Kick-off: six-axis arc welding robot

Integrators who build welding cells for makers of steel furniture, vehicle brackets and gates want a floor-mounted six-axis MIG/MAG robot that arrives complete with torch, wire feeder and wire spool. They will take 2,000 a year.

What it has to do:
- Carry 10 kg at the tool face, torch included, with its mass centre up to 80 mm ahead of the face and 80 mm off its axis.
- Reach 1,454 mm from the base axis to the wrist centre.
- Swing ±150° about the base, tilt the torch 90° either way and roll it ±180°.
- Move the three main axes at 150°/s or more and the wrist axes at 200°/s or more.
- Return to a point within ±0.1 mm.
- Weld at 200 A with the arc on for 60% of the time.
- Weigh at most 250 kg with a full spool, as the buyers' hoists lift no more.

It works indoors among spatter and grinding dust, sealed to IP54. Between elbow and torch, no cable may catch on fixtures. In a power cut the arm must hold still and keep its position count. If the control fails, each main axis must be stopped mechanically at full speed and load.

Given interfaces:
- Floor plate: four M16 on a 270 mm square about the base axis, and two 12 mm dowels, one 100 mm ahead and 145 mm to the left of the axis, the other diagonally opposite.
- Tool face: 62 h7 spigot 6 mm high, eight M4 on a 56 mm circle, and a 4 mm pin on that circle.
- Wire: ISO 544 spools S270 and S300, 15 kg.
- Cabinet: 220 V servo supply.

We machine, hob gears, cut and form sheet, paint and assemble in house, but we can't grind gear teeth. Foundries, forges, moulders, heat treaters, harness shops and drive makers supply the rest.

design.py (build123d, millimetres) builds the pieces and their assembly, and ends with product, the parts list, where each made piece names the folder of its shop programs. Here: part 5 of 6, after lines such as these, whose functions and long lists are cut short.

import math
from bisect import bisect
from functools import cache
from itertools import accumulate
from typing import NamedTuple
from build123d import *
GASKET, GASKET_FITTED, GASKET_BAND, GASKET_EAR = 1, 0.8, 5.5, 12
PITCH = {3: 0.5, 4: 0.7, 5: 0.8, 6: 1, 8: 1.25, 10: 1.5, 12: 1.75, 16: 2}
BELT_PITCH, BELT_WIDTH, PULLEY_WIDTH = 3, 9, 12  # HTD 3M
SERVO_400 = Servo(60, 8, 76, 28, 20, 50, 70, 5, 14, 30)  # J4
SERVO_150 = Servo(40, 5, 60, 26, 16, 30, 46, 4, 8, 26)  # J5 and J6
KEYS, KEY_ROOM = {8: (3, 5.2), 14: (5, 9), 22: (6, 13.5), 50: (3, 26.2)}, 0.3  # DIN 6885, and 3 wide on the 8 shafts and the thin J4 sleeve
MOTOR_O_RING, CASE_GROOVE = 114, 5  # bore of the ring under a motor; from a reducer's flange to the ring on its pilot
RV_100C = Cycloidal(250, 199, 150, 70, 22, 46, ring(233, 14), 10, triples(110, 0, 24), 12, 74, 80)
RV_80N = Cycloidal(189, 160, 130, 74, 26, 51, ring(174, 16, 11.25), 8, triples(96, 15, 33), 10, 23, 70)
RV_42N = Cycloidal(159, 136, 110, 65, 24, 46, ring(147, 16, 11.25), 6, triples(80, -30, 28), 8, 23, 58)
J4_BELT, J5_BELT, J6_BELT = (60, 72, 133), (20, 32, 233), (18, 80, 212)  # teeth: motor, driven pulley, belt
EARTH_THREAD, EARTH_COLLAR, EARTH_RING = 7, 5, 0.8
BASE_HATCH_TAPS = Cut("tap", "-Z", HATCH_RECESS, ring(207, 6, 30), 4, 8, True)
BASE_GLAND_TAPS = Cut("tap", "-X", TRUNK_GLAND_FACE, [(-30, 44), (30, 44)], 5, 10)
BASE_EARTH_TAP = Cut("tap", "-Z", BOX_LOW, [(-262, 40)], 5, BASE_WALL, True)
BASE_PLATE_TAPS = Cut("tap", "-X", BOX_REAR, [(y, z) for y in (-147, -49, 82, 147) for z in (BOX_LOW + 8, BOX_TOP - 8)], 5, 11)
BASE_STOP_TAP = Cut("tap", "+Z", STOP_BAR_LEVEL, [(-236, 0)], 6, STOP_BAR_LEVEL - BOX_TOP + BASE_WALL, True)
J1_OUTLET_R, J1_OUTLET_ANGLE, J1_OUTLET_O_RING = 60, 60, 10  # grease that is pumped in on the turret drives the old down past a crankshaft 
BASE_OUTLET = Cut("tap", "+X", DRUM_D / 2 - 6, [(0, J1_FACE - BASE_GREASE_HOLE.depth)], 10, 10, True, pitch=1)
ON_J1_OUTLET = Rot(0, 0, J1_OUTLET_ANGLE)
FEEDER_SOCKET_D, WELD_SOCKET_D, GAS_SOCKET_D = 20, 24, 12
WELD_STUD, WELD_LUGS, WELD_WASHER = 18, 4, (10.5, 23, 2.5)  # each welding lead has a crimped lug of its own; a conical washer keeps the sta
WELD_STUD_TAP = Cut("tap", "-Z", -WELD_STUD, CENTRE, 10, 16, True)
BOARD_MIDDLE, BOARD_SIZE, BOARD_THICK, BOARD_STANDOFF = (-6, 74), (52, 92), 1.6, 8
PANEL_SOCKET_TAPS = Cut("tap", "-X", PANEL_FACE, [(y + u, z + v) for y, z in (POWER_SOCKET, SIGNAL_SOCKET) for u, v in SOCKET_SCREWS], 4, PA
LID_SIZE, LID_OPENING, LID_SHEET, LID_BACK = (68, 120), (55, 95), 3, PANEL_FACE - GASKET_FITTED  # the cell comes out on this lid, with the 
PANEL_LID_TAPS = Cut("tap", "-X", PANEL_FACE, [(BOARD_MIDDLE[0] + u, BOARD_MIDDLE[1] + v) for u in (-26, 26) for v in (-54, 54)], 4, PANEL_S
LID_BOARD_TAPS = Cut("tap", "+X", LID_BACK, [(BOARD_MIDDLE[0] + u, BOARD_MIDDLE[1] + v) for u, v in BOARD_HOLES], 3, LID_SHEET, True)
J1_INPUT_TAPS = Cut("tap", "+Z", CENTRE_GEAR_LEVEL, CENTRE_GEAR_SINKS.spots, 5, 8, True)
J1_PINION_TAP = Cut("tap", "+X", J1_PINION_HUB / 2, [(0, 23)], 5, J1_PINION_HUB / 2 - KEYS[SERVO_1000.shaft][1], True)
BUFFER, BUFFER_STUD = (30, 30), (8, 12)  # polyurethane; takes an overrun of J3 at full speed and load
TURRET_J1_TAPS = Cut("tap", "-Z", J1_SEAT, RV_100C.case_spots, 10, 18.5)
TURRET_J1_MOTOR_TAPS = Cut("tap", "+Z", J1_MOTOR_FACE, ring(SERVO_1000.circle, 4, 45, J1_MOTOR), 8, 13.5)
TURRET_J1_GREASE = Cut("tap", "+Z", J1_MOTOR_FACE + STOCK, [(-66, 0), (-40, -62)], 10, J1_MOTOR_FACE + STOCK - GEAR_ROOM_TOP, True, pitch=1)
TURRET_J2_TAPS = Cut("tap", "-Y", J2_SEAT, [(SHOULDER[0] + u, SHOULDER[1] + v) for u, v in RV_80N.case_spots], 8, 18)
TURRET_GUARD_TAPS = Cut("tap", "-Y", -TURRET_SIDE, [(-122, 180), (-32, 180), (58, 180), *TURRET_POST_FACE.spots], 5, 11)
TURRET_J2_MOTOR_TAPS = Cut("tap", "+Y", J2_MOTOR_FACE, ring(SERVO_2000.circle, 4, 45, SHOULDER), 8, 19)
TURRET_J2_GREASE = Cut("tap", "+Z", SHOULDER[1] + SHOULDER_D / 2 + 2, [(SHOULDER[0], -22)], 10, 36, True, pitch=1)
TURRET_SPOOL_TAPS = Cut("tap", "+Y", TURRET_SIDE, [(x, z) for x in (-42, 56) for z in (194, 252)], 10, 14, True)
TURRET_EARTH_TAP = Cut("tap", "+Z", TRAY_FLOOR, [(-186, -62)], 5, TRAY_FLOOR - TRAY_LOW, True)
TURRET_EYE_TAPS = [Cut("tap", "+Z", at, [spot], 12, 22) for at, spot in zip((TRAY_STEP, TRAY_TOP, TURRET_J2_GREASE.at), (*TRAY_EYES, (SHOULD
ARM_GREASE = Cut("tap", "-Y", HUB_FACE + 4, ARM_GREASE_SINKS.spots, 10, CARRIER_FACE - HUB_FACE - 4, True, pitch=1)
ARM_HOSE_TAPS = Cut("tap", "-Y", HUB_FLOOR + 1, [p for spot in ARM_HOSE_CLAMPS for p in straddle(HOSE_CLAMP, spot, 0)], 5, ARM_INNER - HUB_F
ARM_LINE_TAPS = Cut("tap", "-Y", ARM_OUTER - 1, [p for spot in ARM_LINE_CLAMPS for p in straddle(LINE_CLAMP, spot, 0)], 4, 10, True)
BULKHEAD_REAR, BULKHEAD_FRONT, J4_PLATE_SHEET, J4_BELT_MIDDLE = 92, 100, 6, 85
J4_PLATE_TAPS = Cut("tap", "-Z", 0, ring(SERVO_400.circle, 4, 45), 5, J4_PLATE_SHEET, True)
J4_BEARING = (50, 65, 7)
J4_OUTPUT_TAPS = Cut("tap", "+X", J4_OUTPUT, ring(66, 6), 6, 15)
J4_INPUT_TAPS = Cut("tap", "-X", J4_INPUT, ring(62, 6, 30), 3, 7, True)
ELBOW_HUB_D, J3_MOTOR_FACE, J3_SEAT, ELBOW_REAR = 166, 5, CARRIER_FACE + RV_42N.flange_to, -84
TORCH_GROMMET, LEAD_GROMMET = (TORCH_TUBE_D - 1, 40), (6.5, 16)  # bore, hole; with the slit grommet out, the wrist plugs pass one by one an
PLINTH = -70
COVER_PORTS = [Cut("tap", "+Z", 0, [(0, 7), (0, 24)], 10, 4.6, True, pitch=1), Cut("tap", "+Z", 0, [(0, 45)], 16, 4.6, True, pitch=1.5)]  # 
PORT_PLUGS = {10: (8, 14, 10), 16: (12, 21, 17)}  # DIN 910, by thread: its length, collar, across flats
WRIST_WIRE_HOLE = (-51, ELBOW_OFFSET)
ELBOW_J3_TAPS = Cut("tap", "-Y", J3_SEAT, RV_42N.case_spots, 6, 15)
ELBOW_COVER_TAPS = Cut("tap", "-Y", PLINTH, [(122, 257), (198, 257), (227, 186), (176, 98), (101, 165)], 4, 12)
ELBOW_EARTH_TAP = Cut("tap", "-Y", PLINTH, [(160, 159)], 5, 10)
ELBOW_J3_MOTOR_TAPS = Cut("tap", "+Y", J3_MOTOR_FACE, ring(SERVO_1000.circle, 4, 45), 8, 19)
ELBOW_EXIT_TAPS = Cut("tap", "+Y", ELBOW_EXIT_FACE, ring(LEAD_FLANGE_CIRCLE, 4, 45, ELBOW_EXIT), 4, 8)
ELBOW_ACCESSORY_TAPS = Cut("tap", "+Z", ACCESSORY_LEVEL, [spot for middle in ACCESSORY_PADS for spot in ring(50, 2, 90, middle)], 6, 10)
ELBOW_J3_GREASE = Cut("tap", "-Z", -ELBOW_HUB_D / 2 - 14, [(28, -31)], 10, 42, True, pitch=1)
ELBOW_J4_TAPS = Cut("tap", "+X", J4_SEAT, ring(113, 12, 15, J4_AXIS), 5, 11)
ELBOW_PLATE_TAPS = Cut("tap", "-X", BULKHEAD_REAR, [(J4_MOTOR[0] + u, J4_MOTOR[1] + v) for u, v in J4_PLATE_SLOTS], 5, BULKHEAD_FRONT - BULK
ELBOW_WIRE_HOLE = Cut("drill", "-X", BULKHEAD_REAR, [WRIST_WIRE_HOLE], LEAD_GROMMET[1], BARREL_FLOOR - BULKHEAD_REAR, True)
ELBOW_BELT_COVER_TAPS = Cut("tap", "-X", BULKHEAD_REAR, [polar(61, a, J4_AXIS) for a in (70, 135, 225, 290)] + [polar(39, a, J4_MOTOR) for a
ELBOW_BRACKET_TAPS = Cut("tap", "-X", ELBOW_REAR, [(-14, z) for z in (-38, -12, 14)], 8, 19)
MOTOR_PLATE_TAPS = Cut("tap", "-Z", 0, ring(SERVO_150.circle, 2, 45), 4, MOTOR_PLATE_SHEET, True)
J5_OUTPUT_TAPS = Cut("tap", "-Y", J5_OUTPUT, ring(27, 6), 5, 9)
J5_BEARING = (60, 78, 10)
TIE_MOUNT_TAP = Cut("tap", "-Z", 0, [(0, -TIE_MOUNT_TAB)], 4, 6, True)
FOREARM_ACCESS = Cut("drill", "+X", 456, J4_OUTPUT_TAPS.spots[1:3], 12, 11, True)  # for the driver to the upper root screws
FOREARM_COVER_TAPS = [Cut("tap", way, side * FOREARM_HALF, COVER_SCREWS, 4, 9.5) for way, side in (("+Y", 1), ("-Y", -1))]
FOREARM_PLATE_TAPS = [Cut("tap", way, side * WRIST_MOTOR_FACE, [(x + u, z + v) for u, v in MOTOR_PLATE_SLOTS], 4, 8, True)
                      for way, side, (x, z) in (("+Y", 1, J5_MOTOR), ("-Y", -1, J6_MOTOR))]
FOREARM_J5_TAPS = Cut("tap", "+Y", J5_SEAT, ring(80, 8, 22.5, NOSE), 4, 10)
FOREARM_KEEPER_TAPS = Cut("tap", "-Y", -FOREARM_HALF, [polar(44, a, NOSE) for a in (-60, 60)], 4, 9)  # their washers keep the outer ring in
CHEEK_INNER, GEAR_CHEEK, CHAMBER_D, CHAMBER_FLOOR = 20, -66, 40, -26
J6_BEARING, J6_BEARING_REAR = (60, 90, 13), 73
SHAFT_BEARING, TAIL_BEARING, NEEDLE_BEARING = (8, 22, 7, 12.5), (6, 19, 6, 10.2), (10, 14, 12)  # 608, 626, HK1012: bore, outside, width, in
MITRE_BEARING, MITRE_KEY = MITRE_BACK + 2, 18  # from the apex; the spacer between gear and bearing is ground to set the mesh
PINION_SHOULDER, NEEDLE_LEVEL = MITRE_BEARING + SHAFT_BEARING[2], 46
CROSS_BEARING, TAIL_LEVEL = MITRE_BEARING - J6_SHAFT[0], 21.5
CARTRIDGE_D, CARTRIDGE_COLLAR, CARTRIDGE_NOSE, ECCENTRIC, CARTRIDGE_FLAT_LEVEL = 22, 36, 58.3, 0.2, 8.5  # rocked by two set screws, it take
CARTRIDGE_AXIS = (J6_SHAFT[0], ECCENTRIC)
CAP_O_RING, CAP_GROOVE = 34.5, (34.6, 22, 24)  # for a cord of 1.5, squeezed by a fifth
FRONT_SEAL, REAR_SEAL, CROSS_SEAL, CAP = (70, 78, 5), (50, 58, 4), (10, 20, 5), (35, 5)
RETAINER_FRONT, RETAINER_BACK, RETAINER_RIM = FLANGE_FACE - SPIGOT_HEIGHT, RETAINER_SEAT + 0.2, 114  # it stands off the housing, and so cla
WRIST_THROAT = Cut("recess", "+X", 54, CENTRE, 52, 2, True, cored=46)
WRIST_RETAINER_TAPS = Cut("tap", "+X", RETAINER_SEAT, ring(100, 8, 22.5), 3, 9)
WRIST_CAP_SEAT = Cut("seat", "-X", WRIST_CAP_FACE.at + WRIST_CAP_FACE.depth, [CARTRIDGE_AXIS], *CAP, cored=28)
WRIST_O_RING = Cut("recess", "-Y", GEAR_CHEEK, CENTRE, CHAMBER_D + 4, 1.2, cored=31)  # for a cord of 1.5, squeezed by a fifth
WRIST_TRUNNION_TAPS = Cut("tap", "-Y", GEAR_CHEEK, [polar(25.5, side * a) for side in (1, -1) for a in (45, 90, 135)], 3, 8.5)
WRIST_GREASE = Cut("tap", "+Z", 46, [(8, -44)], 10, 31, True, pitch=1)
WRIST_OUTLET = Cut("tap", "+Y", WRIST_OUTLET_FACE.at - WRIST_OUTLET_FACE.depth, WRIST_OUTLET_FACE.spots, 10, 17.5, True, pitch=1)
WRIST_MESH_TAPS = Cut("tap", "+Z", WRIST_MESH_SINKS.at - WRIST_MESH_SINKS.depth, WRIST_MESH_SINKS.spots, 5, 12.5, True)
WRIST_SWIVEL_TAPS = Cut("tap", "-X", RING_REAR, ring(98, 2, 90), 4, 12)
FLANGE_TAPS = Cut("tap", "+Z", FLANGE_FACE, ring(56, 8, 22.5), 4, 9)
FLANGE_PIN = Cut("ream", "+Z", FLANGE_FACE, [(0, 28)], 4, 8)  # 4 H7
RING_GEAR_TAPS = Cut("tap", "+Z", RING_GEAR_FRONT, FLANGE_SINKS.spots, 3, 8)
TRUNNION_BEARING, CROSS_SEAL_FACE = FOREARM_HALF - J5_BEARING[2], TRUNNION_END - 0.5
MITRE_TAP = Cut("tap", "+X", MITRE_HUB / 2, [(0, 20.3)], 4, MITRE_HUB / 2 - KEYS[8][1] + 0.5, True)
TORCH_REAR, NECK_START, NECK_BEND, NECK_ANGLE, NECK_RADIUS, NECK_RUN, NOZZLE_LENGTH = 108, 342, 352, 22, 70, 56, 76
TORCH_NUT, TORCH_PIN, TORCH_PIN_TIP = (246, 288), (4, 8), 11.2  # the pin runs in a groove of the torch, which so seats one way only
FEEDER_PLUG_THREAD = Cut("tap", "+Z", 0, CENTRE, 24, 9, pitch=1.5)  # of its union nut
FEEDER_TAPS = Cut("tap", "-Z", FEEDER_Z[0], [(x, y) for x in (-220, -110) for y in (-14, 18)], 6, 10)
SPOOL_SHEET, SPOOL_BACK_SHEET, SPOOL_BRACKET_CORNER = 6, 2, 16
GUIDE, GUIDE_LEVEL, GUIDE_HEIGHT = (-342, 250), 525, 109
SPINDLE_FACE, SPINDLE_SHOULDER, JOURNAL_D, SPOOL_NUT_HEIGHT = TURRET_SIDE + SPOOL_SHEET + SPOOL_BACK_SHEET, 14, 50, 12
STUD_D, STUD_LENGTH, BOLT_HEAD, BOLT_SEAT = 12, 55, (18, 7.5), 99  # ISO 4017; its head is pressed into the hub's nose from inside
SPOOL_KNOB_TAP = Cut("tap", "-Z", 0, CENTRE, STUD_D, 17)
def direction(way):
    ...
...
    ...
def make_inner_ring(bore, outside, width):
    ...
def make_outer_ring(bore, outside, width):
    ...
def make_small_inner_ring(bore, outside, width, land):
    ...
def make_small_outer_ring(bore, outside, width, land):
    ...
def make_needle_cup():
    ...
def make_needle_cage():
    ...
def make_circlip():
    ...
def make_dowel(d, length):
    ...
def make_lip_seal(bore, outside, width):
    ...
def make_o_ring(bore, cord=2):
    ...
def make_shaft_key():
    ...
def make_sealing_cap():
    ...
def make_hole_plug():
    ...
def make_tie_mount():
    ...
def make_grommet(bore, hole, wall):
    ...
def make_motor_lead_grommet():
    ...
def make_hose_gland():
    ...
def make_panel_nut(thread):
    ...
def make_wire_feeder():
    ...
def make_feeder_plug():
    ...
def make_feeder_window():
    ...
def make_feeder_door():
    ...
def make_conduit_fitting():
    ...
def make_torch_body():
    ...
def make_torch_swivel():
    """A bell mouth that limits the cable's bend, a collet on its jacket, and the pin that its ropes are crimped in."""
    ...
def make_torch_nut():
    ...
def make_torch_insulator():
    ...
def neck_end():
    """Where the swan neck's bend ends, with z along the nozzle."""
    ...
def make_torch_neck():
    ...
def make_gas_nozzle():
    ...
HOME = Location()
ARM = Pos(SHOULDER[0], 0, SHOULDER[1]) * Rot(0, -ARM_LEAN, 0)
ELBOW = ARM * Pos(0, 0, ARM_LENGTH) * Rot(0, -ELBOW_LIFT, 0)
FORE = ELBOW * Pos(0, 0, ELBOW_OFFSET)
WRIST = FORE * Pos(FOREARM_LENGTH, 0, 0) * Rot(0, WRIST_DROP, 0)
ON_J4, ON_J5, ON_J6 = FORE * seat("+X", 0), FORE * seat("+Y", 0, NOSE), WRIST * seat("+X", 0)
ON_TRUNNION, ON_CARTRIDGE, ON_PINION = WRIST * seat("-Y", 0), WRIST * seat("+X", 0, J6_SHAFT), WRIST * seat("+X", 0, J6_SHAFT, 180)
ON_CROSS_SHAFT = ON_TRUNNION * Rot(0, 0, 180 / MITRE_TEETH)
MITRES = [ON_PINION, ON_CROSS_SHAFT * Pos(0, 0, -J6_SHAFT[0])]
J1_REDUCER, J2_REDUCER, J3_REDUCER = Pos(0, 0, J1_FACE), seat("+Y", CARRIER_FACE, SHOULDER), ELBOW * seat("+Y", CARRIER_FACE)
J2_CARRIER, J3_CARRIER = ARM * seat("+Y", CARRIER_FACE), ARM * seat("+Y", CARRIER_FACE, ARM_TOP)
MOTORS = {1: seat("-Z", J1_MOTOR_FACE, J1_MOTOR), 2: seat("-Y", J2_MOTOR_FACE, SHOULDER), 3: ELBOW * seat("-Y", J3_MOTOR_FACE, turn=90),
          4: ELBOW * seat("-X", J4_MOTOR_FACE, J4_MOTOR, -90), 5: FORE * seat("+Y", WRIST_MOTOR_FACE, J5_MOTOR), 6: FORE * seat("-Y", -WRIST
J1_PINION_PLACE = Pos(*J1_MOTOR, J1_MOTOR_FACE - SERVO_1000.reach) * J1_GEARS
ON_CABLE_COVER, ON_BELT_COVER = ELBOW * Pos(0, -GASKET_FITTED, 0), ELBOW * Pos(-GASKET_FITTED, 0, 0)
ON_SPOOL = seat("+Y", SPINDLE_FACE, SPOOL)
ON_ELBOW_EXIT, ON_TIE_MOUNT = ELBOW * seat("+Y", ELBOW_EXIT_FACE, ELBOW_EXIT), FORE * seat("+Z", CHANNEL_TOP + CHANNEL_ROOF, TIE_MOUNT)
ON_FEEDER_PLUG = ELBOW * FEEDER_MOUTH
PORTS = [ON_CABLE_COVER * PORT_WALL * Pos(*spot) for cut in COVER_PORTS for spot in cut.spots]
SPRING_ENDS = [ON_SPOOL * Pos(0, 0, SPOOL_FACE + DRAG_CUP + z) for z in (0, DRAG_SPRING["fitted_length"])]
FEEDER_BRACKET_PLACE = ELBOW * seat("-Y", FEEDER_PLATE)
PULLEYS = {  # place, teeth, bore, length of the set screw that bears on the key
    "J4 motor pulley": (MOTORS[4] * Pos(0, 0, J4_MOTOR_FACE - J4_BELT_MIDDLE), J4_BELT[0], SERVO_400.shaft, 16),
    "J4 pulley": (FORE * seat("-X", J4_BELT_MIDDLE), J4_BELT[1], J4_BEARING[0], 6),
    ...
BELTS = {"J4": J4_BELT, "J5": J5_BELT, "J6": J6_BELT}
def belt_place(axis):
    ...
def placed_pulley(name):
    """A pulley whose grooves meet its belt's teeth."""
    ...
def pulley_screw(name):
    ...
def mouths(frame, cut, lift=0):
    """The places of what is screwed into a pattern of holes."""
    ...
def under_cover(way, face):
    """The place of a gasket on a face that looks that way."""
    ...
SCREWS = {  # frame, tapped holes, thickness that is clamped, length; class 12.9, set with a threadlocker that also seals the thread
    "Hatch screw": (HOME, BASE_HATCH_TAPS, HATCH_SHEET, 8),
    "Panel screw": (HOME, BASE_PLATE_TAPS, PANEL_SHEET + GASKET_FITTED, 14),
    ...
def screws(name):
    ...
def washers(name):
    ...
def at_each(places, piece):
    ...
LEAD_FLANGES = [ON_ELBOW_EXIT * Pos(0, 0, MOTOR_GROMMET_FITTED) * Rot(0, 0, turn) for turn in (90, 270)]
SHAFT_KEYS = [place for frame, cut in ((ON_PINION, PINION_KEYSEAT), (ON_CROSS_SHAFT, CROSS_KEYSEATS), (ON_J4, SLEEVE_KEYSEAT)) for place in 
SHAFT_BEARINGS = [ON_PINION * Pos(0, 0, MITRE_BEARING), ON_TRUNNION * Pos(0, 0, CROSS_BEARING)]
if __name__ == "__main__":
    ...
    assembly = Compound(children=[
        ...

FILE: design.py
        SPRING_ENDS[1] * make_spool_nut(),  # Spool nut-1
        ON_SPOOL * Pos(0, 0, SPOOL_COVER_HOLE.at) * make_spool_knob(),  # Spool knob-1
        ON_SPOOL * make_spool_cover(),  # Spool cover-1
        seat("+Z", GUIDE_LEVEL, GUIDE) * make_conduit_fitting(),  # Conduit fitting-1
        seat("-Z", GUIDE_LEVEL - SPOOL_SHEET, GUIDE) * make_panel_nut(16),  # Conduit nut-1
        ARM * make_lower_arm(),  # Lower arm-1
        J3_CARRIER * make_arm_carrier(RV_42N),  # J3 reducer carrier-1
        J3_REDUCER * make_cycloidal_case(RV_42N),  # J3 reducer case-1
        MOTORS[3] * make_input_gear(J3_MOTOR_FACE),  # J3 reducer input-1
        J3_CARRIER * Pos(0, 0, 0.8) * make_o_ring(RV_42N.o_ring),  # J3 O-ring-1
        J3_REDUCER * Pos(0, 0, RV_42N.flange_to + CASE_GROOVE) * make_o_ring(RV_42N.pilot - 3.5),  # J3 case O-ring-1
        ELBOW * make_elbow_housing(),  # Elbow housing-1
        ELBOW * under_cover("-Y", PLINTH) * make_cable_cover_gasket(),  # Cable cover gasket-1
        ON_CABLE_COVER * make_cable_cover(),  # Cable cover-1
        ON_CABLE_COVER * SNOUT * make_hose_gland(),  # Hose grommet-1
        *at_each(PORTS[:2], make_port_plug(10)),  # Air port plug
        PORTS[2] * make_port_plug(16),  # Signal port plug-1
        *at_each(LEAD_FLANGES, make_lead_flange()),  # Lead flange
        ON_ELBOW_EXIT * make_motor_lead_grommet(),  # Motor lead grommet-1
        ELBOW * seat("-X", BULKHEAD_REAR, WRIST_WIRE_HOLE) * make_grommet(*LEAD_GROMMET, ELBOW_WIRE_HOLE.depth),  # Wrist lead grommet-1
        ELBOW * under_cover("-X", BULKHEAD_REAR) * make_belt_cover_gasket(),  # Belt cover gasket-1
        ON_BELT_COVER * make_belt_cover(),  # Belt cover-1
        mouths(ON_BELT_COVER, BELT_COVER_SEAT)[0] * make_grommet(*TORCH_GROMMET, BELT_COVER_SEAT.depth),  # Torch cable grommet-1
        ON_J4 * make_j4_reducer_housing(),  # J4 reducer housing-1
        ON_J4 * make_j4_reducer_output(),  # J4 reducer output-1
        ON_J4 * make_j4_reducer_input(),  # J4 reducer input-1
        ON_J4 * make_input_sleeve(),  # Input sleeve-1
        ON_J4 * Pos(0, 0, BULKHEAD_REAR) * make_inner_ring(*J4_BEARING),  # Sleeve bearing inner-1
        ON_J4 * Pos(0, 0, BULKHEAD_REAR) * make_outer_ring(*J4_BEARING),  # Sleeve bearing outer-1
        MOTORS[4] * Rot(0, 0, 90) * make_j4_motor_plate(),  # J4 motor plate-1
        *washers("J4 motor screw"),  # J4 motor washer
        *washers("J4 plate screw"),  # J4 plate washer
        MOTORS[4] * make_servo_stator(SERVO_400),  # Servo 400 W stator-1
        MOTORS[4] * make_servo_brake(SERVO_400),  # Servo 400 W brake-1
        MOTORS[4] * make_servo_encoder(SERVO_400),  # Servo 400 W encoder-1
        MOTORS[4] * make_servo_rotor(SERVO_400),  # Servo 400 W rotor-1
        placed_pulley("J4 motor pulley"),  # J4 motor pulley-1
        pulley_screw("J4 motor pulley"),  # J4 motor pulley screw-1
        placed_pulley("J4 pulley"),  # J4 pulley-1
        pulley_screw("J4 pulley"),  # J4 pulley screw-1
        belt_place("J4") * make_belt(J4_BELT),  # J4 belt-1
        FEEDER_BRACKET_PLACE * make_feeder_bracket(),  # Feeder bracket-1
        ELBOW * make_wire_feeder(),  # Wire feeder-1
        ELBOW * make_feeder_door(),  # Feeder door-1
        ELBOW * make_feeder_window(),  # Feeder window-1
        ON_FEEDER_PLUG * make_feeder_plug(),  # Feeder plug-1
        FORE * make_forearm(),  # Forearm-1
        ON_J4 * make_liner(),  # Liner-1
        ON_J4 * make_liner_collar(),  # Liner collar-1
        ON_J4 * make_torch_tube(),  # Torch tube-1
        *washers("Forearm screw"),  # Forearm washer
        ON_TIE_MOUNT * make_tie_mount(),  # Tie mount-1
        *at_each(mouths(FORE, FOREARM_ACCESS), make_hole_plug()),  # Hole plug
        *at_each([FORE * under_cover(taps.way, taps.at) for taps in FOREARM_COVER_TAPS], make_forearm_gasket()),  # Forearm gasket

        FORE * Pos(0, GASKET_FITTED, 0) * make_left_forearm_cover(),  # Left forearm cover-1
        FORE * Pos(0, -GASKET_FITTED, 0) * make_right_forearm_cover(),  # Right forearm cover-1
        *at_each([MOTORS[5], MOTORS[6]], make_motor_plate()),  # Motor plate
        *at_each([MOTORS[5], MOTORS[6]], make_servo_stator(SERVO_150)),  # Servo 150 W stator
        *at_each([MOTORS[5], MOTORS[6]], make_servo_brake(SERVO_150)),  # Servo 150 W brake
        *at_each([MOTORS[5], MOTORS[6]], make_servo_encoder(SERVO_150)),  # Servo 150 W encoder
        *at_each([MOTORS[5], MOTORS[6]], make_servo_rotor(SERVO_150)),  # Servo 150 W rotor
        placed_pulley("J5 motor pulley"),  # J5 motor pulley-1
        pulley_screw("J5 motor pulley"),  # J5 motor pulley screw-1
        placed_pulley("J5 pulley"),  # J5 pulley-1
        pulley_screw("J5 pulley"),  # J5 pulley screw-1
        belt_place("J5") * make_belt(J5_BELT),  # J5 belt-1
        placed_pulley("J6 motor pulley"),  # J6 motor pulley-1
        pulley_screw("J6 motor pulley"),  # J6 motor pulley screw-1
        placed_pulley("J6 pulley"),  # J6 pulley-1
        pulley_screw("J6 pulley"),  # J6 pulley screw-1
        belt_place("J6") * make_belt(J6_BELT),  # J6 belt-1
        ON_J5 * make_j5_reducer_housing(),  # J5 reducer housing-1
        WRIST * seat("+Y", 0) * make_j5_reducer_output(),  # J5 reducer output-1
        ON_J5 * make_j5_reducer_input(),  # J5 reducer input-1
        WRIST * make_wrist_housing(),  # Wrist housing-1
        WRIST * seat("+X", WRIST_CAP_SEAT.at, CARTRIDGE_AXIS) * make_sealing_cap(),  # Sealing cap-1
        ON_TRUNNION * make_bearing_cap(),  # Bearing cap-1
        ON_TRUNNION * Pos(0, 0, sum(CAP_GROOVE[1:]) / 2) * make_o_ring(CAP_O_RING, 1.5),  # Cap O-ring-1
        ON_TRUNNION * make_trunnion(),  # Trunnion-1
        ON_TRUNNION * Pos(0, 0, TRUNNION_BEARING) * make_inner_ring(*J5_BEARING),  # Trunnion bearing inner-1
        ON_TRUNNION * Pos(0, 0, TRUNNION_BEARING) * make_outer_ring(*J5_BEARING),  # Trunnion bearing outer-1
        *washers("Keeper screw"),  # Keeper washer
        ON_TRUNNION * Pos(0, 0, -GEAR_CHEEK - WRIST_O_RING.depth / 2) * make_o_ring(CHAMBER_D, 1.5),  # Trunnion O-ring-1
        *at_each(SHAFT_BEARINGS, make_small_inner_ring(*SHAFT_BEARING)),  # Shaft bearing inner
        *at_each(SHAFT_BEARINGS, make_small_outer_ring(*SHAFT_BEARING)),  # Shaft bearing outer
        ON_TRUNNION * Pos(0, 0, TAIL_LEVEL) * make_small_inner_ring(*TAIL_BEARING),  # Tail bearing inner-1
        ON_TRUNNION * Pos(0, 0, TAIL_LEVEL) * make_small_outer_ring(*TAIL_BEARING),  # Tail bearing outer-1
        ON_TRUNNION * seat("-Z", CROSS_SEAL_FACE) * make_lip_seal(*CROSS_SEAL),  # Cross shaft seal-1
        ON_CROSS_SHAFT * make_cross_shaft(),  # Cross shaft-1
        ON_CARTRIDGE * make_pinion_cartridge(),  # Pinion cartridge-1
        ON_CARTRIDGE * Pos(0, 0, MITRE_BEARING) * make_circlip(),  # Cartridge circlip-1
        ON_CARTRIDGE * Pos(0, 0, NEEDLE_LEVEL) * make_needle_cup(),  # Needle bearing outer-1
        ON_CARTRIDGE * Pos(0, 0, NEEDLE_LEVEL) * make_needle_cage(),  # Needle bearing inner-1
        *at_each([WRIST * seat("+Z", CARTRIDGE_FLAT_LEVEL + 12, spot) for spot in WRIST_MESH_TAPS.spots], make_set_screw(5, 12)),  # Mesh set screw
        ON_PINION * make_pinion_shaft(),  # Pinion shaft-1
        *at_each(MITRES, make_mitre_spacer()),  # Mitre spacer
        *at_each([place * Rot(0, 0, 90) for place in SHAFT_KEYS], make_shaft_key()),  # Shaft key
        *at_each(MITRES, make_mitre_gear()),  # Mitre gear
        *at_each([place * seat("+X", KEYS[8][1] + 5, MITRE_TAP.spots[0]) for place in MITRES], make_set_screw(4, 5)),  # Mitre set screw
        ON_J6 * Pos(0, 0, WRIST_THROAT.at) * make_lip_seal(*REAR_SEAL),  # Rear wrist seal-1
        ON_J6 * Rot(0, 0, 180) * make_ring_gear(),  # Ring gear-1
        ON_J6 * Pos(0, 0, J6_BEARING_REAR) * make_inner_ring(*J6_BEARING),  # J6 bearing inner-1
        ON_J6 * Pos(0, 0, J6_BEARING_REAR) * make_outer_ring(*J6_BEARING),  # J6 bearing outer-1
        ON_J6 * make_tool_flange(),  # Tool flange-1
        ON_J6 * seat("-Z", RETAINER_FRONT - 1.2) * make_lip_seal(*FRONT_SEAL),  # Front wrist seal-1
        ON_J6 * Pos(0, 0, RETAINER_BACK - 1) * make_o_ring(J6_BEARING[1], 1.5),  # Retainer O-ring-1
        ON_J6 * make_bearing_retainer(),  # Bearing retainer-1
        mouths(ON_J6, FLANGE_PIN)[0] * make_clocking_pin(),  # Clocking pin-1
        WRIST * make_torch_mount(),  # Torch mount-1
        ON_J6 * make_torch_swivel(),  # Torch swivel-1
        ON_J6 * make_torch_body(),  # Torch body-1
        WRIST * seat("+Y", TORCH_PIN_TIP, MOUNT_TORCH_PIN.spots[0]) * make_dowel(*TORCH_PIN),  # Torch pin-1
        ON_J6 * make_torch_nut(),  # Torch nut-1
        ON_J6 * make_torch_insulator(),  # Torch insulator-1
        ON_J6 * make_torch_neck(),  # Torch neck-1
        ON_J6 * neck_end() * Pos(0, 0, NECK_RUN) * make_gas_nozzle(),  # Gas nozzle-1
        *screws("Hatch screw"),  # Hatch screw
        *screws("Panel screw"),  # Panel screw
        *screws("Socket screw"),  # Socket screw
        *screws("Lid screw"),  # Lid screw
        *screws("Board screw"),  # Board screw
        *screws("Gland screw"),  # Gland screw
        *screws("Stop bar screw"),  # Stop bar screw
        *screws("Lug screw"),  # Lug screw
        *screws("J1 carrier screw"),  # J1 carrier screw
        *screws("J1 case screw"),  # J1 case screw
        *screws("Centre gear screw"),  # Centre gear screw
        *screws("J1 motor screw"),  # J1 motor screw
        *screws("J2 motor screw"),  # J2 motor screw
        *screws("J2 case screw"),  # J2 case screw
        *screws("J2 draw bolt"),  # J2 draw bolt
        *screws("Guard screw"),  # Guard screw
        *screws("Turret clamp screw"),  # Turret clamp screw
        *screws("Spool bracket screw"),  # Spool bracket screw
        *screws("Spindle screw"),  # Spindle screw
        *screws("J2 carrier screw"),  # J2 carrier screw
        *screws("J3 carrier screw"),  # J3 carrier screw
        *screws("Arm clamp screw"),  # Arm clamp screw
        *screws("Line clamp screw"),  # Line clamp screw
        *screws("J3 case screw"),  # J3 case screw
        *screws("J3 motor screw"),  # J3 motor screw
        *screws("J3 draw bolt"),  # J3 draw bolt
        *screws("J4 housing screw"),  # J4 housing screw
        *screws("Sleeve screw"),  # Sleeve screw
        *screws("J4 motor screw"),  # J4 motor screw
        *screws("J4 plate screw"),  # J4 plate screw
        *screws("Belt cover screw"),  # Belt cover screw
        *screws("Cable cover screw"),  # Cable cover screw
        *screws("Lead flange screw"),  # Lead flange screw
        *screws("Feeder bracket screw"),  # Feeder bracket screw
        *screws("Feeder screw"),  # Feeder screw
        *screws("Forearm screw"),  # Forearm screw
        *screws("Tie mount screw"),  # Tie mount screw
        *screws("Left cover screw"),  # Left cover screw
        *screws("Right cover screw"),  # Right cover screw
        *screws("J5 plate screw"),  # J5 plate screw
        *screws("J6 plate screw"),  # J6 plate screw
        *screws("J5 motor screw"),  # J5 motor screw
        *screws("J6 motor screw"),  # J6 motor screw
        *screws("J5 housing screw"),  # J5 housing screw
        *screws("J5 output screw"),  # J5 output screw
        *screws("Trunnion screw"),  # Trunnion screw
        *screws("Keeper screw"),  # Keeper screw
        *screws("Retainer screw"),  # Retainer screw
        *screws("Flange screw"),  # Flange screw
        *screws("Swivel screw"),  # Swivel screw
        *screws("Mount screw"),  # Mount screw
        *screws("Torch clamp screw"),  # Torch clamp screw
    ])

    # ============================================================ the product
    def where(frame, *place):
        return [round(v, 3) for v in (frame * Pos(*place)).position]

    def toward(frame, way):
        vector = direction(way) if isinstance(way, str) else Vector(*way).normalized()
        return [round(v, 7) for v in (frame * Pos(vector)).position - frame.position]

    def each(*names):
        """Copies: all of a kind of screw, the only one of a piece, or the one that is named."""
        copies = []
        for name in names:
            count = len(SCREWS[name][1].spots) if name in SCREWS else 1
            copies += [name] if name.rpartition("-")[2].isdigit() else [f"{name}-{k + 1}" for k in range(count)]
        return copies

    def numbered(name, *numbers):
        return [f"{name}-{k}" for k in numbers]

    SERVO_NAMES = {1: ("1 kW", 1), 2: ("2 kW", 1), 3: ("1 kW", 2), 4: ("400 W", 1), 5: ("150 W", 1), 6: ("150 W", 2)}

    def servo(axis, *parts):
        size, number = SERVO_NAMES[axis]
        return [f"Servo {size} {part}-{number}" for part in parts or ("stator", "brake", "encoder")]

    def put(frame, way, travel, *names):
        return {"put": list(names) if names[0][0] == "@" else each(*names), "from": toward(frame, way), "travel": travel}

    def moved(frame, name, *moves):
        """A piece that comes in by several moves, which are given from its place outward."""
        return {"put": each(name), "path": [where(Location((0, 0, 0), frame.orientation), *move) for move in moves]}

    def first(*names):
        return {"put": each(*names)}

    def drive_in(name, deep=2):
        frame, holes, _, length = SCREWS[name]
        return put(frame, holes.way, length + deep, name)

    def fit_pulley(name, travel=30):
        place, _, _, length = PULLEYS[name]
        return [put(place, "+Z", travel, name), put(place, "+X", 2 * length + 4, f"{name} screw")]

    def made(material, finish, *names):
        return {name: {"folder": name.lower().replace(" ", "_"), "material": material, "finish": finish} for name in names}

    def bought(what, material, finish, grams):
        return {name: {"bought": what, "material": material, "finish": finish, "grams": mass} for name, mass in grams.items()}

    def tapped(*cuts, frame=HOME):
        return [{"male": False, "d": cut.d, "pitch": thread_pitch(cut), "from": where(place, 0, 0, 0), "to": where(place, 0, 0, -cut.depth)} for cut in cuts for place in mouths(frame, cut)]

    def thread(male, d, pitch, start, end):
        return [{"male": male, "d": d, "pitch": pitch, "from": [0, 0, start], "to": [0, 0, end]}]

    def hinge(name, on, moves, frame, way, *limits):
        return {"name": name, "type": "hinge", "on": on, "moves": moves, "at": where(frame, 0, 0, 0), "axis": toward(frame, way), **({"range": list(limits)} if limits else {})}

    BLUE, DARK = "#1c55f0 paint", "#3a3a3a paint"
    pieces = {
        **made("cast iron", BLUE, "Base"),
        **made("ductile iron", BLUE, "Turret", "Lower arm"),
        **made("aluminium A356", BLUE, "Elbow housing", "Cable cover", "Belt cover", "Forearm", "Left forearm cover", "Right forearm cover", "Wrist housing"),
        **made("aluminium A356", "black paint", "Torch mount"),
        **made("case-hardening steel 16MnCr5", "steel", "Pinion shaft"),
        **made("alloy steel 42CrMo4", "steel", "Centre gear", "J1 pinion", "Ring gear", "Cross shaft"),
        **made("alloy steel 42CrMo4", "blackened steel", "Tool flange"),
        **made("steel C45", "blackened steel", "Cable tube", "Trunnion"),
        **made("steel C45", "steel", "Pinion cartridge", "Mitre spacer"),
        **made("structural steel S355", BLUE, "Stop bar"),
        **made("spring steel", "steel", "Drag spring"),
        **made("aluminium 7075-T6", "aluminium", "Input sleeve"),
        **made("aluminium 6061-T6", "aluminium", "Bearing retainer", "Bearing cap", "Liner", "Liner collar"),
        **made("PA6-GF30", "#3a3a3a plastic", "Spool spindle", "Drag bush"),
        **made("brass C360", "brass", "Clocking pin"),
        **made("acetal (POM)", "black plastic", "Tube liner", "Torch tube"),
        **made("aluminium 6061-T6", "black anodised aluminium", "Spool nut", "Spool knob"),
        **made("rubber NBR", "black rubber", "Forearm gasket", "Cable cover gasket", "Belt cover gasket", "Panel gasket", "Lid gasket"),
        **made("mild steel S235", DARK, "Cable guard", "Spool bracket", "Feeder bracket", "Lead flange"),
        **made("mild steel S235", "yellow zinc steel", "Connector plate"),
        **made("mild steel S235", "zinc steel", "Battery lid", "Gland plate", "J4 motor plate", "Motor plate"),
        **made("steel DC01", "zinc steel", "Base hatch", "Hose clamp", "Line clamp"),
        **made("PC", "clear", "Spool back", "Spool cover"),
        **made("FR4", "green plastic", "Battery board"),
        **bought("AC servo motor 130 flange, 220 V, 1 kW, 4.8 N m, 5 A, 2000 rpm rated, 3000 at most, 24 V spring brake, 17-bit absolute encoder, oil seal, keyed shaft 22 x 42", "steel", DARK,
                 {"Servo 1 kW stator": 3900, "Servo 1 kW rotor": 1600, "Servo 1 kW brake": 1400, "Servo 1 kW encoder": 200}),
        **bought("AC servo motor 130 flange, 220 V, 2 kW, 9.5 N m, 9.5 A, 2000 rpm rated, 3000 at most, 24 V spring brake, 17-bit absolute encoder, oil seal, keyed shaft 22 x 42", "steel", DARK,
                 {"Servo 2 kW stator": 5700, "Servo 2 kW rotor": 2300, "Servo 2 kW brake": 1400, "Servo 2 kW encoder": 200}),
        **bought("AC servo motor 60 flange, 220 V, 400 W, 1.27 N m, 2.5 A, 3000 rpm rated, 5000 at most, 24 V spring brake, 17-bit absolute encoder, keyed shaft", "steel", DARK,
                 {"Servo 400 W stator": 900, "Servo 400 W rotor": 380, "Servo 400 W brake": 380, "Servo 400 W encoder": 50}),
        **bought("AC servo motor 40 flange, 220 V, 150 W, 0.48 N m, 1.6 A, 3000 rpm rated, 5000 at most, 24 V spring brake, 17-bit absolute encoder, keyed shaft", "steel", DARK,
                 {"Servo 150 W stator": 400, "Servo 150 W rotor": 140, "Servo 150 W brake": 180, "Servo 150 W encoder": 40}),
        **bought("cycloidal reducer 100C, hollow, 36.75 to 1, 980 N m, with main bearings and seal", "alloy steel", "grey steel",
                 {"J1 reducer case": 8400, "J1 reducer carrier": 7600, "J1 reducer input": 800}),
        **bought("cycloidal reducer 80N, 101 to 1, 784 N m, with main bearings and seal", "alloy steel", "grey steel",
                 {"J2 reducer case": 3000, "J2 reducer carrier": 6300, "J2 reducer input": 300}),
        **bought("cycloidal reducer 42N, 105 to 1, 412 N m, with main bearings and seal", "alloy steel", "grey steel",
                 {"J3 reducer case": 2100, "J3 reducer carrier": 4200, "J3 reducer input": 250}),
        **bought("strain wave reducer, large-bore unit 32, 50 to 1, 76 N m, bore 44, with crossed roller bearing", "alloy steel", "grey steel",
                 {"J4 reducer housing": 1900, "J4 reducer output": 550, "J4 reducer input": 400}),
        **bought("strain wave reducer, flat unit 20 with input shaft, 50 to 1, 25 N m, with crossed roller bearing", "alloy steel", "grey steel",
                 {"J5 reducer housing": 650, "J5 reducer output": 260, "J5 reducer input": 100}),
        **{name: {"bought": f"timing pulley HTD 3M, {teeth} teeth, 9 mm belt, bore {bore} with keyway", "material": "aluminium", "finish": "aluminium", "threads": tapped(pulley_tap(teeth, bore))}
           for name, (_, teeth, bore, _) in PULLEYS.items()},
        **{f"{name} screw": {"bought": f"ISO4026 M4x{pulley[3]}"} for name, pulley in PULLEYS.items()},
        **{f"{axis} belt": {"bought": f"timing belt round-tooth 3 mm, 9 wide, endless, {belt[2] * BELT_PITCH} long, {belt[2]} teeth", "material": "rubber", "finish": "black rubber", "flexible": True}
           for axis, belt in BELTS.items()},
        **bought("deep groove ball bearing 61810-2RS, 50 x 65 x 7", "bearing steel", "ground steel", {"Sleeve bearing inner": 24, "Sleeve bearing outer": 28}),
        **bought("deep groove ball bearing 61812-2RS, 60 x 78 x 10", "bearing steel", "ground steel", {"Trunnion bearing inner": 48, "Trunnion bearing outer": 56}),
        **bought("crossed roller bearing 60 x 90 x 13, split outer ring, 24.3 kN", "bearing steel", "ground steel", {"J6 bearing inner": 127, "J6 bearing outer": 173}),
        **{f"{name} bearing {part}": {"bought": f"BEARING {size}"} for name, size in (("Shaft", 608), ("Tail", 626)) for part in ("inner", "outer")},
        **bought("needle roller bearing 10 x 14 x 12 in a drawn cup, 5.5 kN", "bearing steel", "ground steel", {"Needle bearing inner": 2.16, "Needle bearing outer": 2.64}),
        **bought("ground mitre gear, module 1.5, 20 teeth, case-hardened, bore 8 with keyway", "alloy steel", "ground steel", {"Mitre gear": 30}),
        **bought("shaft seal 10 x 20 x 5", "rubber FKM", "black rubber", {"Cross shaft seal": 2}),
        **bought("shaft seal 58 x 72 x 8", "rubber NBR", "black rubber", {"Tube seal": 18}),
        **bought("shaft seal 50 x 58 x 4", "rubber FKM", "black rubber", {"Rear wrist seal": 4}),
        **bought("shaft seal 70 x 78 x 5", "rubber FKM", "black rubber", {"Front wrist seal": 7}),
        **{name: {"bought": f"ORING {bore}x2"} for name, bore in (("J1 O-ring", RV_100C.o_ring), ("J2 O-ring", RV_80N.o_ring), ("J3 O-ring", RV_42N.o_ring), ("Motor O-ring", MOTOR_O_RING),
                                                                  ("Outlet O-ring", J1_OUTLET_O_RING))},
        **{f"J{axis} case O-ring": {"bought": f"ORING {rv.pilot - 3.5}x2"} for axis, rv in enumerate((RV_100C, RV_80N, RV_42N), 1)},
        **{f"{name} O-ring": {"bought": f"ORING {bore}x1.5"} for name, bore in (("Trunnion", CHAMBER_D), ("Cap", CAP_O_RING), ("Retainer", J6_BEARING[1]))},
        "Cartridge circlip": {"bought": "internal circlip DIN 472, 22 x 1", "material": "spring steel", "finish": "blackened steel", "grams": 1, "flexible": True},
        "Torch pin": {"bought": "ISO2338 4x8"},
        **bought("parallel key DIN6885 A 3 x 3 x 10, steel C45", "steel C45", "steel", {"Shaft key": 0.66}),
        **bought("large or penny washer ISO7093 M4, 12 x 1, zinc steel", "mild steel", "zinc steel", {"Keeper washer": 0.77}),
        **bought("gearbox sealing cap 35 x 5", "rubber NBR", "black rubber", {"Sealing cap": 8}),
        **bought("screw plug DIN 908 M10x1 with captive seal", "steel", "zinc steel", {"Grease plug": 7}),
        **bought("hexagon screw plug DIN 910 M10x1 with captive seal", "steel", "zinc steel", {"Air port plug": 12}),
        **bought("hexagon screw plug DIN 910 M16x1.5 with captive seal", "steel", "blackened steel", {"Signal port plug": 38}),
        **bought("slit multi-hole sealing insert 40 x 17 for a cable gland", "rubber NBR", "black rubber", {"Trunk gland": 12}),
        **bought("cable tie mount with brass thread insert M4", "PA6", "black plastic", {"Tie mount": 2}),
        **bought("hole plug 12", "rubber NBR", "black rubber", {"Hole plug": 1}),
        **bought("polyurethane stop buffer 30 x 30, 95 Shore A, with stud M8", "TPU", "black rubber", {"Buffer": 37}),
        **bought("polyurethane stop buffer 40 x 30, 95 Shore A, with stud M8", "TPU", "#1c55f0 plastic", {"Shoulder buffer": 62}),
        **bought("slit rubber grommet 20 in 28", "rubber", "black rubber", {"Guard grommet": 4}),
        **bought("slit bell-mouthed hose grommet 24 in 32 with multi-hole sealing web", "rubber NBR", "black rubber", {"Hose grommet": 15}),
        **bought("slit bell-mouthed hose end bush 24 x 32 with multi-hole sealing web", "rubber NBR", "black rubber", {"Hose bush": 15}),
        **bought("slit rubber clamp lining 27 x 32 x 20", "rubber NBR", "black rubber", {"Trunk sleeve": 5.5}),
        **bought("slit rubber clamp lining 20 x 22 x 20", "rubber NBR", "black rubber", {"Line sleeve": 2}),
        **bought("slit flanged sealing grommet for a hole of 30 and a lead of 11", "rubber NBR", "black rubber", {"Motor lead grommet": 15}),
        **bought("slit rubber grommet 6.5 in 16, for a wall of 14", "rubber", "black rubber", {"Wrist lead grommet": 2}),
        **bought("rubber grommet 24 in 40", "rubber NBR", "black rubber", {"Torch cable grommet": 10}),
        **bought("heavy-duty panel inlet 16B, modular, 250 V, pins 4 x 40 A, 8 x 16 A and 24 x 10 A, leading earth, with locking levers", "aluminium", "grey paint", {"Power socket": 280}),
        **bought("heavy-duty panel socket 16B, 72 sleeves, 10 A, with locking levers", "aluminium", "grey paint", {"Signal socket": 240}),
        **bought("round panel socket 20, 12 contacts", "zinc", "dark grey paint", {"Feeder socket": 45}),
        **bought("insulated welding panel socket 50-70, 400 A, rear thread M10", "brass", "#d9ad12 plastic", {"Welding socket": 170}),
        **bought("tubular crimp lug 16 mm2 for M10, angled 90 degrees, tinned", "copper", "nickel", {"Welding lug": 13}),
        **bought("conical spring washer DIN 6796 M10, 23 x 2.5, pressed flat", "spring steel", "zinc steel", {"Lug washer": 6.5}),
        **bought("central plug of the wire feeder with union nut M24x1.5: welding current 400 A, two gas nipples, 12 control pins", "brass", "black plastic", {"Feeder plug": 60}),
        **bought("bulkhead push-in union for 6 mm hose, M12x1", "brass", "brass", {"Gas union": 22}),
        **bought("panel nut M20x1", "brass", "nickel", {"Feeder socket nut": 6}),
        **bought("panel nut M24x1", "brass", "nickel", {"Welding socket nut": 11}),
        **bought("panel nut M12x1", "brass", "nickel", {"Gas union nut": 4}),
        **bought("panel nut M16x1", "brass", "nickel", {"Conduit nut": 7}),
        **bought("hexagon standoff M3x8, male and female", "brass", "nickel", {"Standoff": 2}),
        **bought("earth stud M5 with collar", "brass", "nickel", {"Earth stud": 6}),
        **bought("hexagon nut M5, DIN 934", "brass", "nickel", {"Earth nut": 1.2}),
        **bought("wire conduit fitting M16x1 with bend guard", "PA6", "#3a3a3a plastic", {"Conduit fitting": 50}),
        **bought("spool of welding wire S270, 15 kg", "steel", "#3a3a3a plastic", {"Wire spool": 15700}),
        **bought("felt drag washer 72 x 49 x 3.5", "felt", "grey felt", {"Drag washer": 3}),
        **bought("robot wire feeder, four rolls, 24 V, with line-driver encoder and gas valve", "steel", DARK, {"Wire feeder": 5600, "Feeder door": 390, "Feeder window": 10}),
        **bought("air-cooled robot MIG torch 350 A, 22 degree neck, rotary socket, housing insulated from the welding current", "brass", "#b5a47c paint", {"Torch body": 450, "Torch nut": 200, "Torch insulator": 50, "Torch neck": 180, "Gas nozzle": 80}),
        **bought("rotary connection of the robot torch for current, gas and wire, 350 A, with insulated cable collet and bend support", "brass", "black plastic", {"Torch swivel": 90}),
        **{f"J4 {place} washer": {"bought": "ISO7089 M5"} for place in ("motor", "plate")},
        "Forearm washer": {"bought": "ISO7089 M6"},
        "Mesh set screw": {"bought": "ISO4026 M5x12"},
        "Spool bracket washer": {"bought": "ISO7089 M10"},
        "Spindle bolt": {"bought": f"ISO4017 M{STUD_D}x{STUD_LENGTH}"},
        "Spindle nut": {"bought": "ISO4032 M8"},
        "Pinion set screw": {"bought": "ISO4026 M5x8"},
        "Mitre set screw": {"bought": "ISO4026 M4x5"},
        **{name: {"bought": f"ISO4762 M{holes.d}x{length}"} for name, (_, holes, _, length) in SCREWS.items()}}
    for name, finish in {"J2 reducer case": BLUE, "J3 reducer case": BLUE, "Feeder door": "#c8413c paint", "Feeder window": "#555555 plastic", "Torch body": "black paint", "Torch nut": "brass",
                         "Torch insulator": "#3a3a3a plastic", "Torch neck": "brass", "Gas nozzle": "copper"}.items():
        pieces[name]["finish"] = finish
    for name, threads in {
        "Base": tapped(BASE_HATCH_TAPS, BASE_GLAND_TAPS, BASE_EARTH_TAP, BASE_PLATE_TAPS, BASE_STOP_TAP) + tapped(BASE_OUTLET, frame=ON_J1_OUTLET),
        "Tie mount": tapped(TIE_MOUNT_TAP), "Spool knob": tapped(SPOOL_KNOB_TAP), "Cable cover": tapped(*COVER_PORTS, frame=PORT_WALL),
        "Connector plate": tapped(PANEL_SOCKET_TAPS, PANEL_LID_TAPS), "Battery lid": tapped(LID_BOARD_TAPS),
        "Turret": tapped(TURRET_J1_TAPS, TURRET_J1_MOTOR_TAPS, TURRET_J1_GREASE, TURRET_CLAMP_TAPS, TURRET_J2_TAPS, TURRET_GUARD_TAPS, TURRET_J2_MOTOR_TAPS, TURRET_J2_GREASE, TURRET_SPOOL_TAPS)
        + tapped(TURRET_EARTH_TAP, *TURRET_EYE_TAPS) + [t for place in J2_BUFFERS for t in tapped(BUFFER_TAP, frame=place)],
        "Lower arm": tapped(ARM_GREASE, ARM_HOSE_TAPS, ARM_LINE_TAPS),
        "Elbow housing": tapped(ELBOW_J3_TAPS, ELBOW_COVER_TAPS, ELBOW_J3_MOTOR_TAPS, ELBOW_J3_GREASE, ELBOW_J4_TAPS, ELBOW_PLATE_TAPS, ELBOW_BELT_COVER_TAPS, ELBOW_BRACKET_TAPS)
        + tapped(ELBOW_EARTH_TAP, ELBOW_EXIT_TAPS, ELBOW_ACCESSORY_TAPS) + [t for place in J3_BUFFERS for t in tapped(BUFFER_TAP, frame=place)],
        "Forearm": tapped(*FOREARM_COVER_TAPS, *FOREARM_PLATE_TAPS, FOREARM_J5_TAPS, FOREARM_KEEPER_TAPS),
        "Wrist housing": tapped(WRIST_RETAINER_TAPS, WRIST_TRUNNION_TAPS, WRIST_MESH_TAPS, WRIST_GREASE, WRIST_OUTLET, WRIST_SWIVEL_TAPS),
        "J1 pinion": tapped(J1_PINION_TAP), "Mitre gear": tapped(MITRE_TAP), "Ring gear": tapped(RING_GEAR_TAPS), "Tool flange": tapped(FLANGE_TAPS),
        "Torch mount": tapped(MOUNT_CLAMP_TAP), "Motor plate": tapped(MOTOR_PLATE_TAPS), "J4 motor plate": tapped(J4_PLATE_TAPS),
        "Spool nut": thread(False, STUD_D, PITCH[STUD_D], 0, SPOOL_NUT_HEIGHT),
        "J1 reducer carrier": tapped(carrier_taps(RV_100C)), "J2 reducer carrier": tapped(carrier_taps(RV_80N)), "J3 reducer carrier": tapped(carrier_taps(RV_42N)),
        "J1 reducer input": tapped(J1_INPUT_TAPS), "Servo 1 kW rotor": tapped(DRAW_BOLT_TAP), "Servo 2 kW rotor": tapped(DRAW_BOLT_TAP),
        "J4 reducer output": tapped(J4_OUTPUT_TAPS._replace(way="+Z")), "J4 reducer input": tapped(J4_INPUT_TAPS._replace(way="-Z")),
        "J5 reducer output": tapped(J5_OUTPUT_TAPS._replace(way="-Z")),
        "Wire feeder": tapped(FEEDER_TAPS) + [{**tapped(FEEDER_PLUG_THREAD, frame=FEEDER_MOUTH)[0], "male": True}],
        "Feeder plug": thread(False, FEEDER_PLUG_THREAD.d, FEEDER_PLUG_THREAD.pitch, 0, -FEEDER_PLUG_THREAD.depth),
        "Grease plug": thread(True, 10, 1, 0, -8), **{name: thread(True, BUFFER_STUD[0], PITCH[BUFFER_STUD[0]], 0, -BUFFER_STUD[1]) for name in ("Buffer", "Shoulder buffer")},
        **{f"{name} port plug": thread(True, port.d, port.pitch, 0, -PORT_PLUGS[port.d][0]) for name, port in zip(("Air", "Signal"), COVER_PORTS)},
        "Earth stud": thread(True, 5, PITCH[5], 0, -EARTH_THREAD) + thread(True, 5, PITCH[5], EARTH_COLLAR, EARTH_COLLAR + EARTH_THREAD), "Earth nut": thread(False, 5, PITCH[5], 0, 4),
        "Standoff": thread(True, 3, PITCH[3], 0, -LID_SHEET) + thread(False, 3, PITCH[3], BOARD_STANDOFF, 2),
        "Feeder socket": thread(True, FEEDER_SOCKET_D, 1, 0, -14), "Feeder socket nut": thread(False, FEEDER_SOCKET_D, 1, 0, 4),
        "Welding socket": thread(True, WELD_SOCKET_D, 1, 0, -WELD_STUD) + tapped(WELD_STUD_TAP), "Welding socket nut": thread(False, WELD_SOCKET_D, 1, 0, 4),
        "Gas union": thread(True, GAS_SOCKET_D, 1, 0, -14), "Gas union nut": thread(False, GAS_SOCKET_D, 1, 0, 4),
        "Conduit fitting": thread(True, 16, 1, 0, -14), "Conduit nut": thread(False, 16, 1, 0, 4),
    }.items():
        pieces[name]["threads"] = threads

    bodies = {
        "base": each("Base", "J1 reducer carrier"),

        "turret": each("Turret", "Earth stud-2", "Earth nut-2", "J1 case O-ring", "J2 case O-ring",
                       "J1 reducer case", "J1 case screw", "Tube seal", *servo(1), *servo(2), *numbered("Motor O-ring", 1, 2), "J1 motor screw", "J2 motor screw",
                       "J2 reducer case", "J2 case screw", "Cable guard", "Guard grommet", "Guard screw", *numbered("Hose clamp", 1, 2), "Turret clamp screw",
                       "Trunk sleeve", "Hose bush-1", *numbered("Spool bracket washer", 1, 2, 3, 4),
                       *numbered("Grease plug", 1, 2, 3), *numbered("Shoulder buffer", 1, 2), "Spool bracket", "Spool bracket screw", "Spool back", "Spool spindle", "Spindle screw",
                       "Spindle bolt", *numbered("Spindle nut", 1, 2, 3),
                       "Drag washer", "Drag bush", "Drag spring", "Spool nut", "Spool knob", "Spool cover", "Conduit fitting", "Conduit nut"),
        "lower arm": each("Lower arm", "J2 reducer carrier", "J2 O-ring", "J2 carrier screw", "J3 reducer carrier", "J3 O-ring", "J3 carrier screw",
                          *numbered("Hose clamp", 3, 4), "Arm clamp screw", *numbered("Line clamp", 1, 2), "Line clamp screw", *numbered("Grease plug", 4, 5),
                          *numbered("Hose bush", 2, 3), *numbered("Line sleeve", 1, 2)),
        "elbow": each("Elbow housing", "Earth stud-3", "Earth nut-3", "J3 case O-ring", "Cable cover gasket", "Belt cover gasket", "J4 motor plate", "J4 plate screw",
                      "J3 reducer case", "J3 case screw", *servo(3), "Motor O-ring-3", "J3 motor screw", "Grease plug-6", *numbered("Buffer", 1, 2),
                      "Cable cover", "Cable cover screw", "Hose grommet", "Motor lead grommet", "Wrist lead grommet", "Belt cover", "Belt cover screw", "Torch cable grommet",
                      "Torch tube", "Feeder plug", *numbered("Lead flange", 1, 2), "Lead flange screw", *numbered("Air port plug", 1, 2), "Signal port plug",
                      "J4 reducer housing", "J4 housing screw", "Sleeve bearing outer", *servo(4), "J4 motor screw", "J4 belt", *numbered("J4 motor washer", 1, 2, 3, 4), *numbered("J4 plate washer", 1, 2, 3),
                      "Feeder bracket", "Feeder bracket screw", "Wire feeder", "Feeder door", "Feeder window", "Feeder screw"),  # the feeder's door opens on its own hinge and latch
        "forearm": each("Forearm", "J4 reducer output", "Forearm screw", "Liner", "Tie mount", *numbered("Hole plug", 1, 2), "Left forearm cover", "Left cover screw", "Right forearm cover",
                        "Right cover screw", *numbered("Motor plate", 1, 2), *servo(5), *servo(6), "J5 motor screw", "J6 motor screw", "J5 plate screw", "J6 plate screw",
                        "J5 belt", "J6 belt", "J5 reducer housing", "J5 housing screw", "Trunnion bearing outer", *numbered("Keeper washer", 1, 2), "Keeper screw",
                        "Tie mount screw", *numbered("Forearm gasket", 1, 2), "Liner collar", *numbered("Forearm washer", *range(1, 7))),
        "wrist": each("Wrist housing", "J5 reducer output", "J5 output screw", "Sealing cap", "Trunnion", "Trunnion screw", "Trunnion bearing inner", *numbered("Grease plug", 7, 8),
                      *numbered("Shaft bearing outer", 1, 2), "Rear wrist seal", "J6 bearing outer", "Front wrist seal", "Bearing retainer", "Retainer screw",
                      "Retainer O-ring", "Trunnion O-ring", "Cross shaft seal", "Bearing cap", "Cap O-ring", "Tail bearing outer",
                      "Pinion cartridge", "Cartridge circlip", "Needle bearing outer", *numbered("Mesh set screw", 1, 2), "Torch swivel", "Swivel screw"),
        "flange": each("Tool flange", "Ring gear", "Flange screw", "J6 bearing inner", "Clocking pin", "Torch mount", "Mount screw", "Torch clamp screw",
                       "Torch pin", "Torch body", "Torch nut", "Torch insulator", "Torch neck", "Gas nozzle"),
        "centre gear": each("Centre gear", "J1 reducer input", "Centre gear screw"),
        "J1 rotor": each(*servo(1, "rotor"), "J1 pinion", "Pinion set screw"),
        "J2 rotor": each(*servo(2, "rotor"), "J2 reducer input", "J2 draw bolt"),
        "J3 rotor": each(*servo(3, "rotor"), "J3 reducer input", "J3 draw bolt"),
        "J4 input": each("J4 reducer input", "Input sleeve", "Sleeve screw", "Sleeve bearing inner", "Shaft key-4", "J4 pulley", "J4 pulley screw"),
        "J4 rotor": each(*servo(4, "rotor"), "J4 motor pulley", "J4 motor pulley screw"),
        "J5 input": each("J5 reducer input", "J5 pulley", "J5 pulley screw"),
        "J5 rotor": each(*servo(5, "rotor"), "J5 motor pulley", "J5 motor pulley screw"),
        "pinion shaft": each("Pinion shaft", "Needle bearing inner", "Shaft bearing inner-1", "Mitre spacer-1", "Shaft key-1", "Mitre gear-1", "Mitre set screw-1"),
        "cross shaft": each("Cross shaft", *numbered("Shaft key", 2, 3), "Tail bearing inner", "Shaft bearing inner-2", "Mitre spacer-2", "Mitre gear-2", "Mitre set screw-2", "J6 pulley", "J6 pulley screw"),
        "J6 rotor": each(*servo(6, "rotor"), "J6 motor pulley", "J6 motor pulley screw"),
        "spool": each("Wire spool")}

    def bearing(name, number=1):
        return f"{name} inner-{number}", f"{name} outer-{number}"

    def whole_servo(axis):
        return servo(axis, "stator", "brake", "encoder", "rotor")

    def fit_belt(axis):
        return {"put": each(f"J{axis} belt"), "in_place": "wound"}  # the endless belt is rolled over the flanges with the motor's plate slid in, which is then drawn out and locked

    def fit_mitre(number):
        place = MITRES[number - 1]
        return [put(place, "-Z", 55, f"Mitre spacer-{number}"), put(place, "+X", 10, f"Shaft key-{number}"), put(place, "-Z", 55, f"Mitre gear-{number}"), put(place, "+X", 20, f"Mitre set screw-{number}")]

    def cycloidal(axis):
        return {"group": f"J{axis} reducer", "steps": [first(*[f"J{axis} reducer {part}" for part in ("case", "carrier", "input")]), put(HOME, "+Y", 40, f"J{axis} case O-ring")]}

    def wrist_motor(axis):
        return [{"group": f"J{axis} motor", "steps": [first(*whole_servo(axis)), put(MOTORS[axis], "+Z", 35, f"Motor plate-{axis - 4}"), drive_in(f"J{axis} motor screw"), *fit_pulley(f"J{axis} motor pulley")]},
                put(MOTORS[axis], "+Z", 130, f"@J{axis} motor"), drive_in(f"J{axis} plate screw"), fit_belt(axis)]

    order = [  # the base stands on an open frame, so that the screws under it are reached from below
        first("Base"), put(HOME, "+Z", 30, "Earth stud"), put(HOME, "+Z", 120, "Cable tube"), put(HOME, "+Z", 140, "J1 O-ring", "Outlet O-ring"), put(ON_J1_OUTLET, "+X", 20, "Grease plug-9"),
        put(HOME, "+Z", 30, "Stop bar"), drive_in("Stop bar screw"),
        {"group": "turret", "steps": [
            first("J1 reducer case", "J1 reducer carrier", "J1 reducer input"), put(HOME, "+Z", 60, "J1 case O-ring"), put(HOME, "+Z", 30, "Centre gear"), drive_in("Centre gear screw"),
            {"group": "sealed turret", "steps": [first("Turret"), put(HOME, "-Z", 80, "Tube seal")]}, put(HOME, "+Z", 70, "@sealed turret"), drive_in("J1 case screw")]},
        put(HOME, "+Z", 140, "@turret"), drive_in("J1 carrier screw"), put(HOME, "+Z", 150, "Tube liner"),
        {"group": "J1 motor", "steps": [first(*whole_servo(1)), put(HOME, "-Z", 50, "Motor O-ring-1"), put(HOME, "-Z", 40, "J1 pinion"), put(J1_PINION_PLACE, "+X", 20, "Pinion set screw")]},
        put(HOME, "+Z", 440, "@J1 motor"), drive_in("J1 motor screw"), put(HOME, "+Z", 20, *numbered("Grease plug", 1, 2, 3)),
        *[put(place, "+Z", 20, f"Shoulder buffer-{k + 1}") for k, place in enumerate(J2_BUFFERS)],
        put(HOME, "+Z", 130, "Earth stud-2"), cycloidal(2), put(HOME, "-Y", 120, "@J2 reducer"), drive_in("J2 case screw"),
        put(HOME, "+Y", 40, "Motor O-ring-2"), put(HOME, "+Y", 220, *whole_servo(2)), drive_in("J2 motor screw"), drive_in("J2 draw bolt"),
        put(HOME, "-Y", 30, "J2 O-ring"), put(HOME, "-Y", 140, "Lower arm"), drive_in("J2 carrier screw"),
        {"group": "elbow", "steps": [
            first("Elbow housing"), *[put(ELBOW * place, "+Z", 20, f"Buffer-{k + 1}") for k, place in enumerate(J3_BUFFERS)], put(ELBOW, "-Z", 20, "Grease plug-6"),
            put(ELBOW, "-Y", 20, "Earth stud-3"), cycloidal(3), put(ELBOW, "-Y", 120, "@J3 reducer"), drive_in("J3 case screw"),
            put(ELBOW, "+Y", 40, "Motor O-ring-3"), put(ELBOW, "+Y", 200, *whole_servo(3)), drive_in("J3 motor screw"), drive_in("J3 draw bolt"),
            {"group": "J4 reducer", "steps": [first("J4 reducer housing", "J4 reducer output", "J4 reducer input"), put(FORE, "-X", 20, "Input sleeve"), drive_in("Sleeve screw")]},
            put(FORE, "+X", 200, "@J4 reducer"), drive_in("J4 housing screw"), put(FORE, "-X", 40, *bearing("Sleeve bearing")),
            {"group": "J4 motor", "steps": [first(*whole_servo(4)), put(FORE, "-X", 40, "J4 motor plate"), put(FORE, "+X", 130, *numbered("J4 motor washer", 1, 2, 3, 4)), drive_in("J4 motor screw")]},
            put(FORE, "+X", 200, "@J4 motor"), put(FORE, "+X", 170, *numbered("J4 plate washer", 1, 2, 3)), drive_in("J4 plate screw"),
            put(SHAFT_KEYS[3], "+Z", 10, "Shaft key-4"), *fit_pulley("J4 pulley"), *fit_pulley("J4 motor pulley"), fit_belt(4),
            put(ELBOW, "-X", 30, "Wrist lead grommet")]},
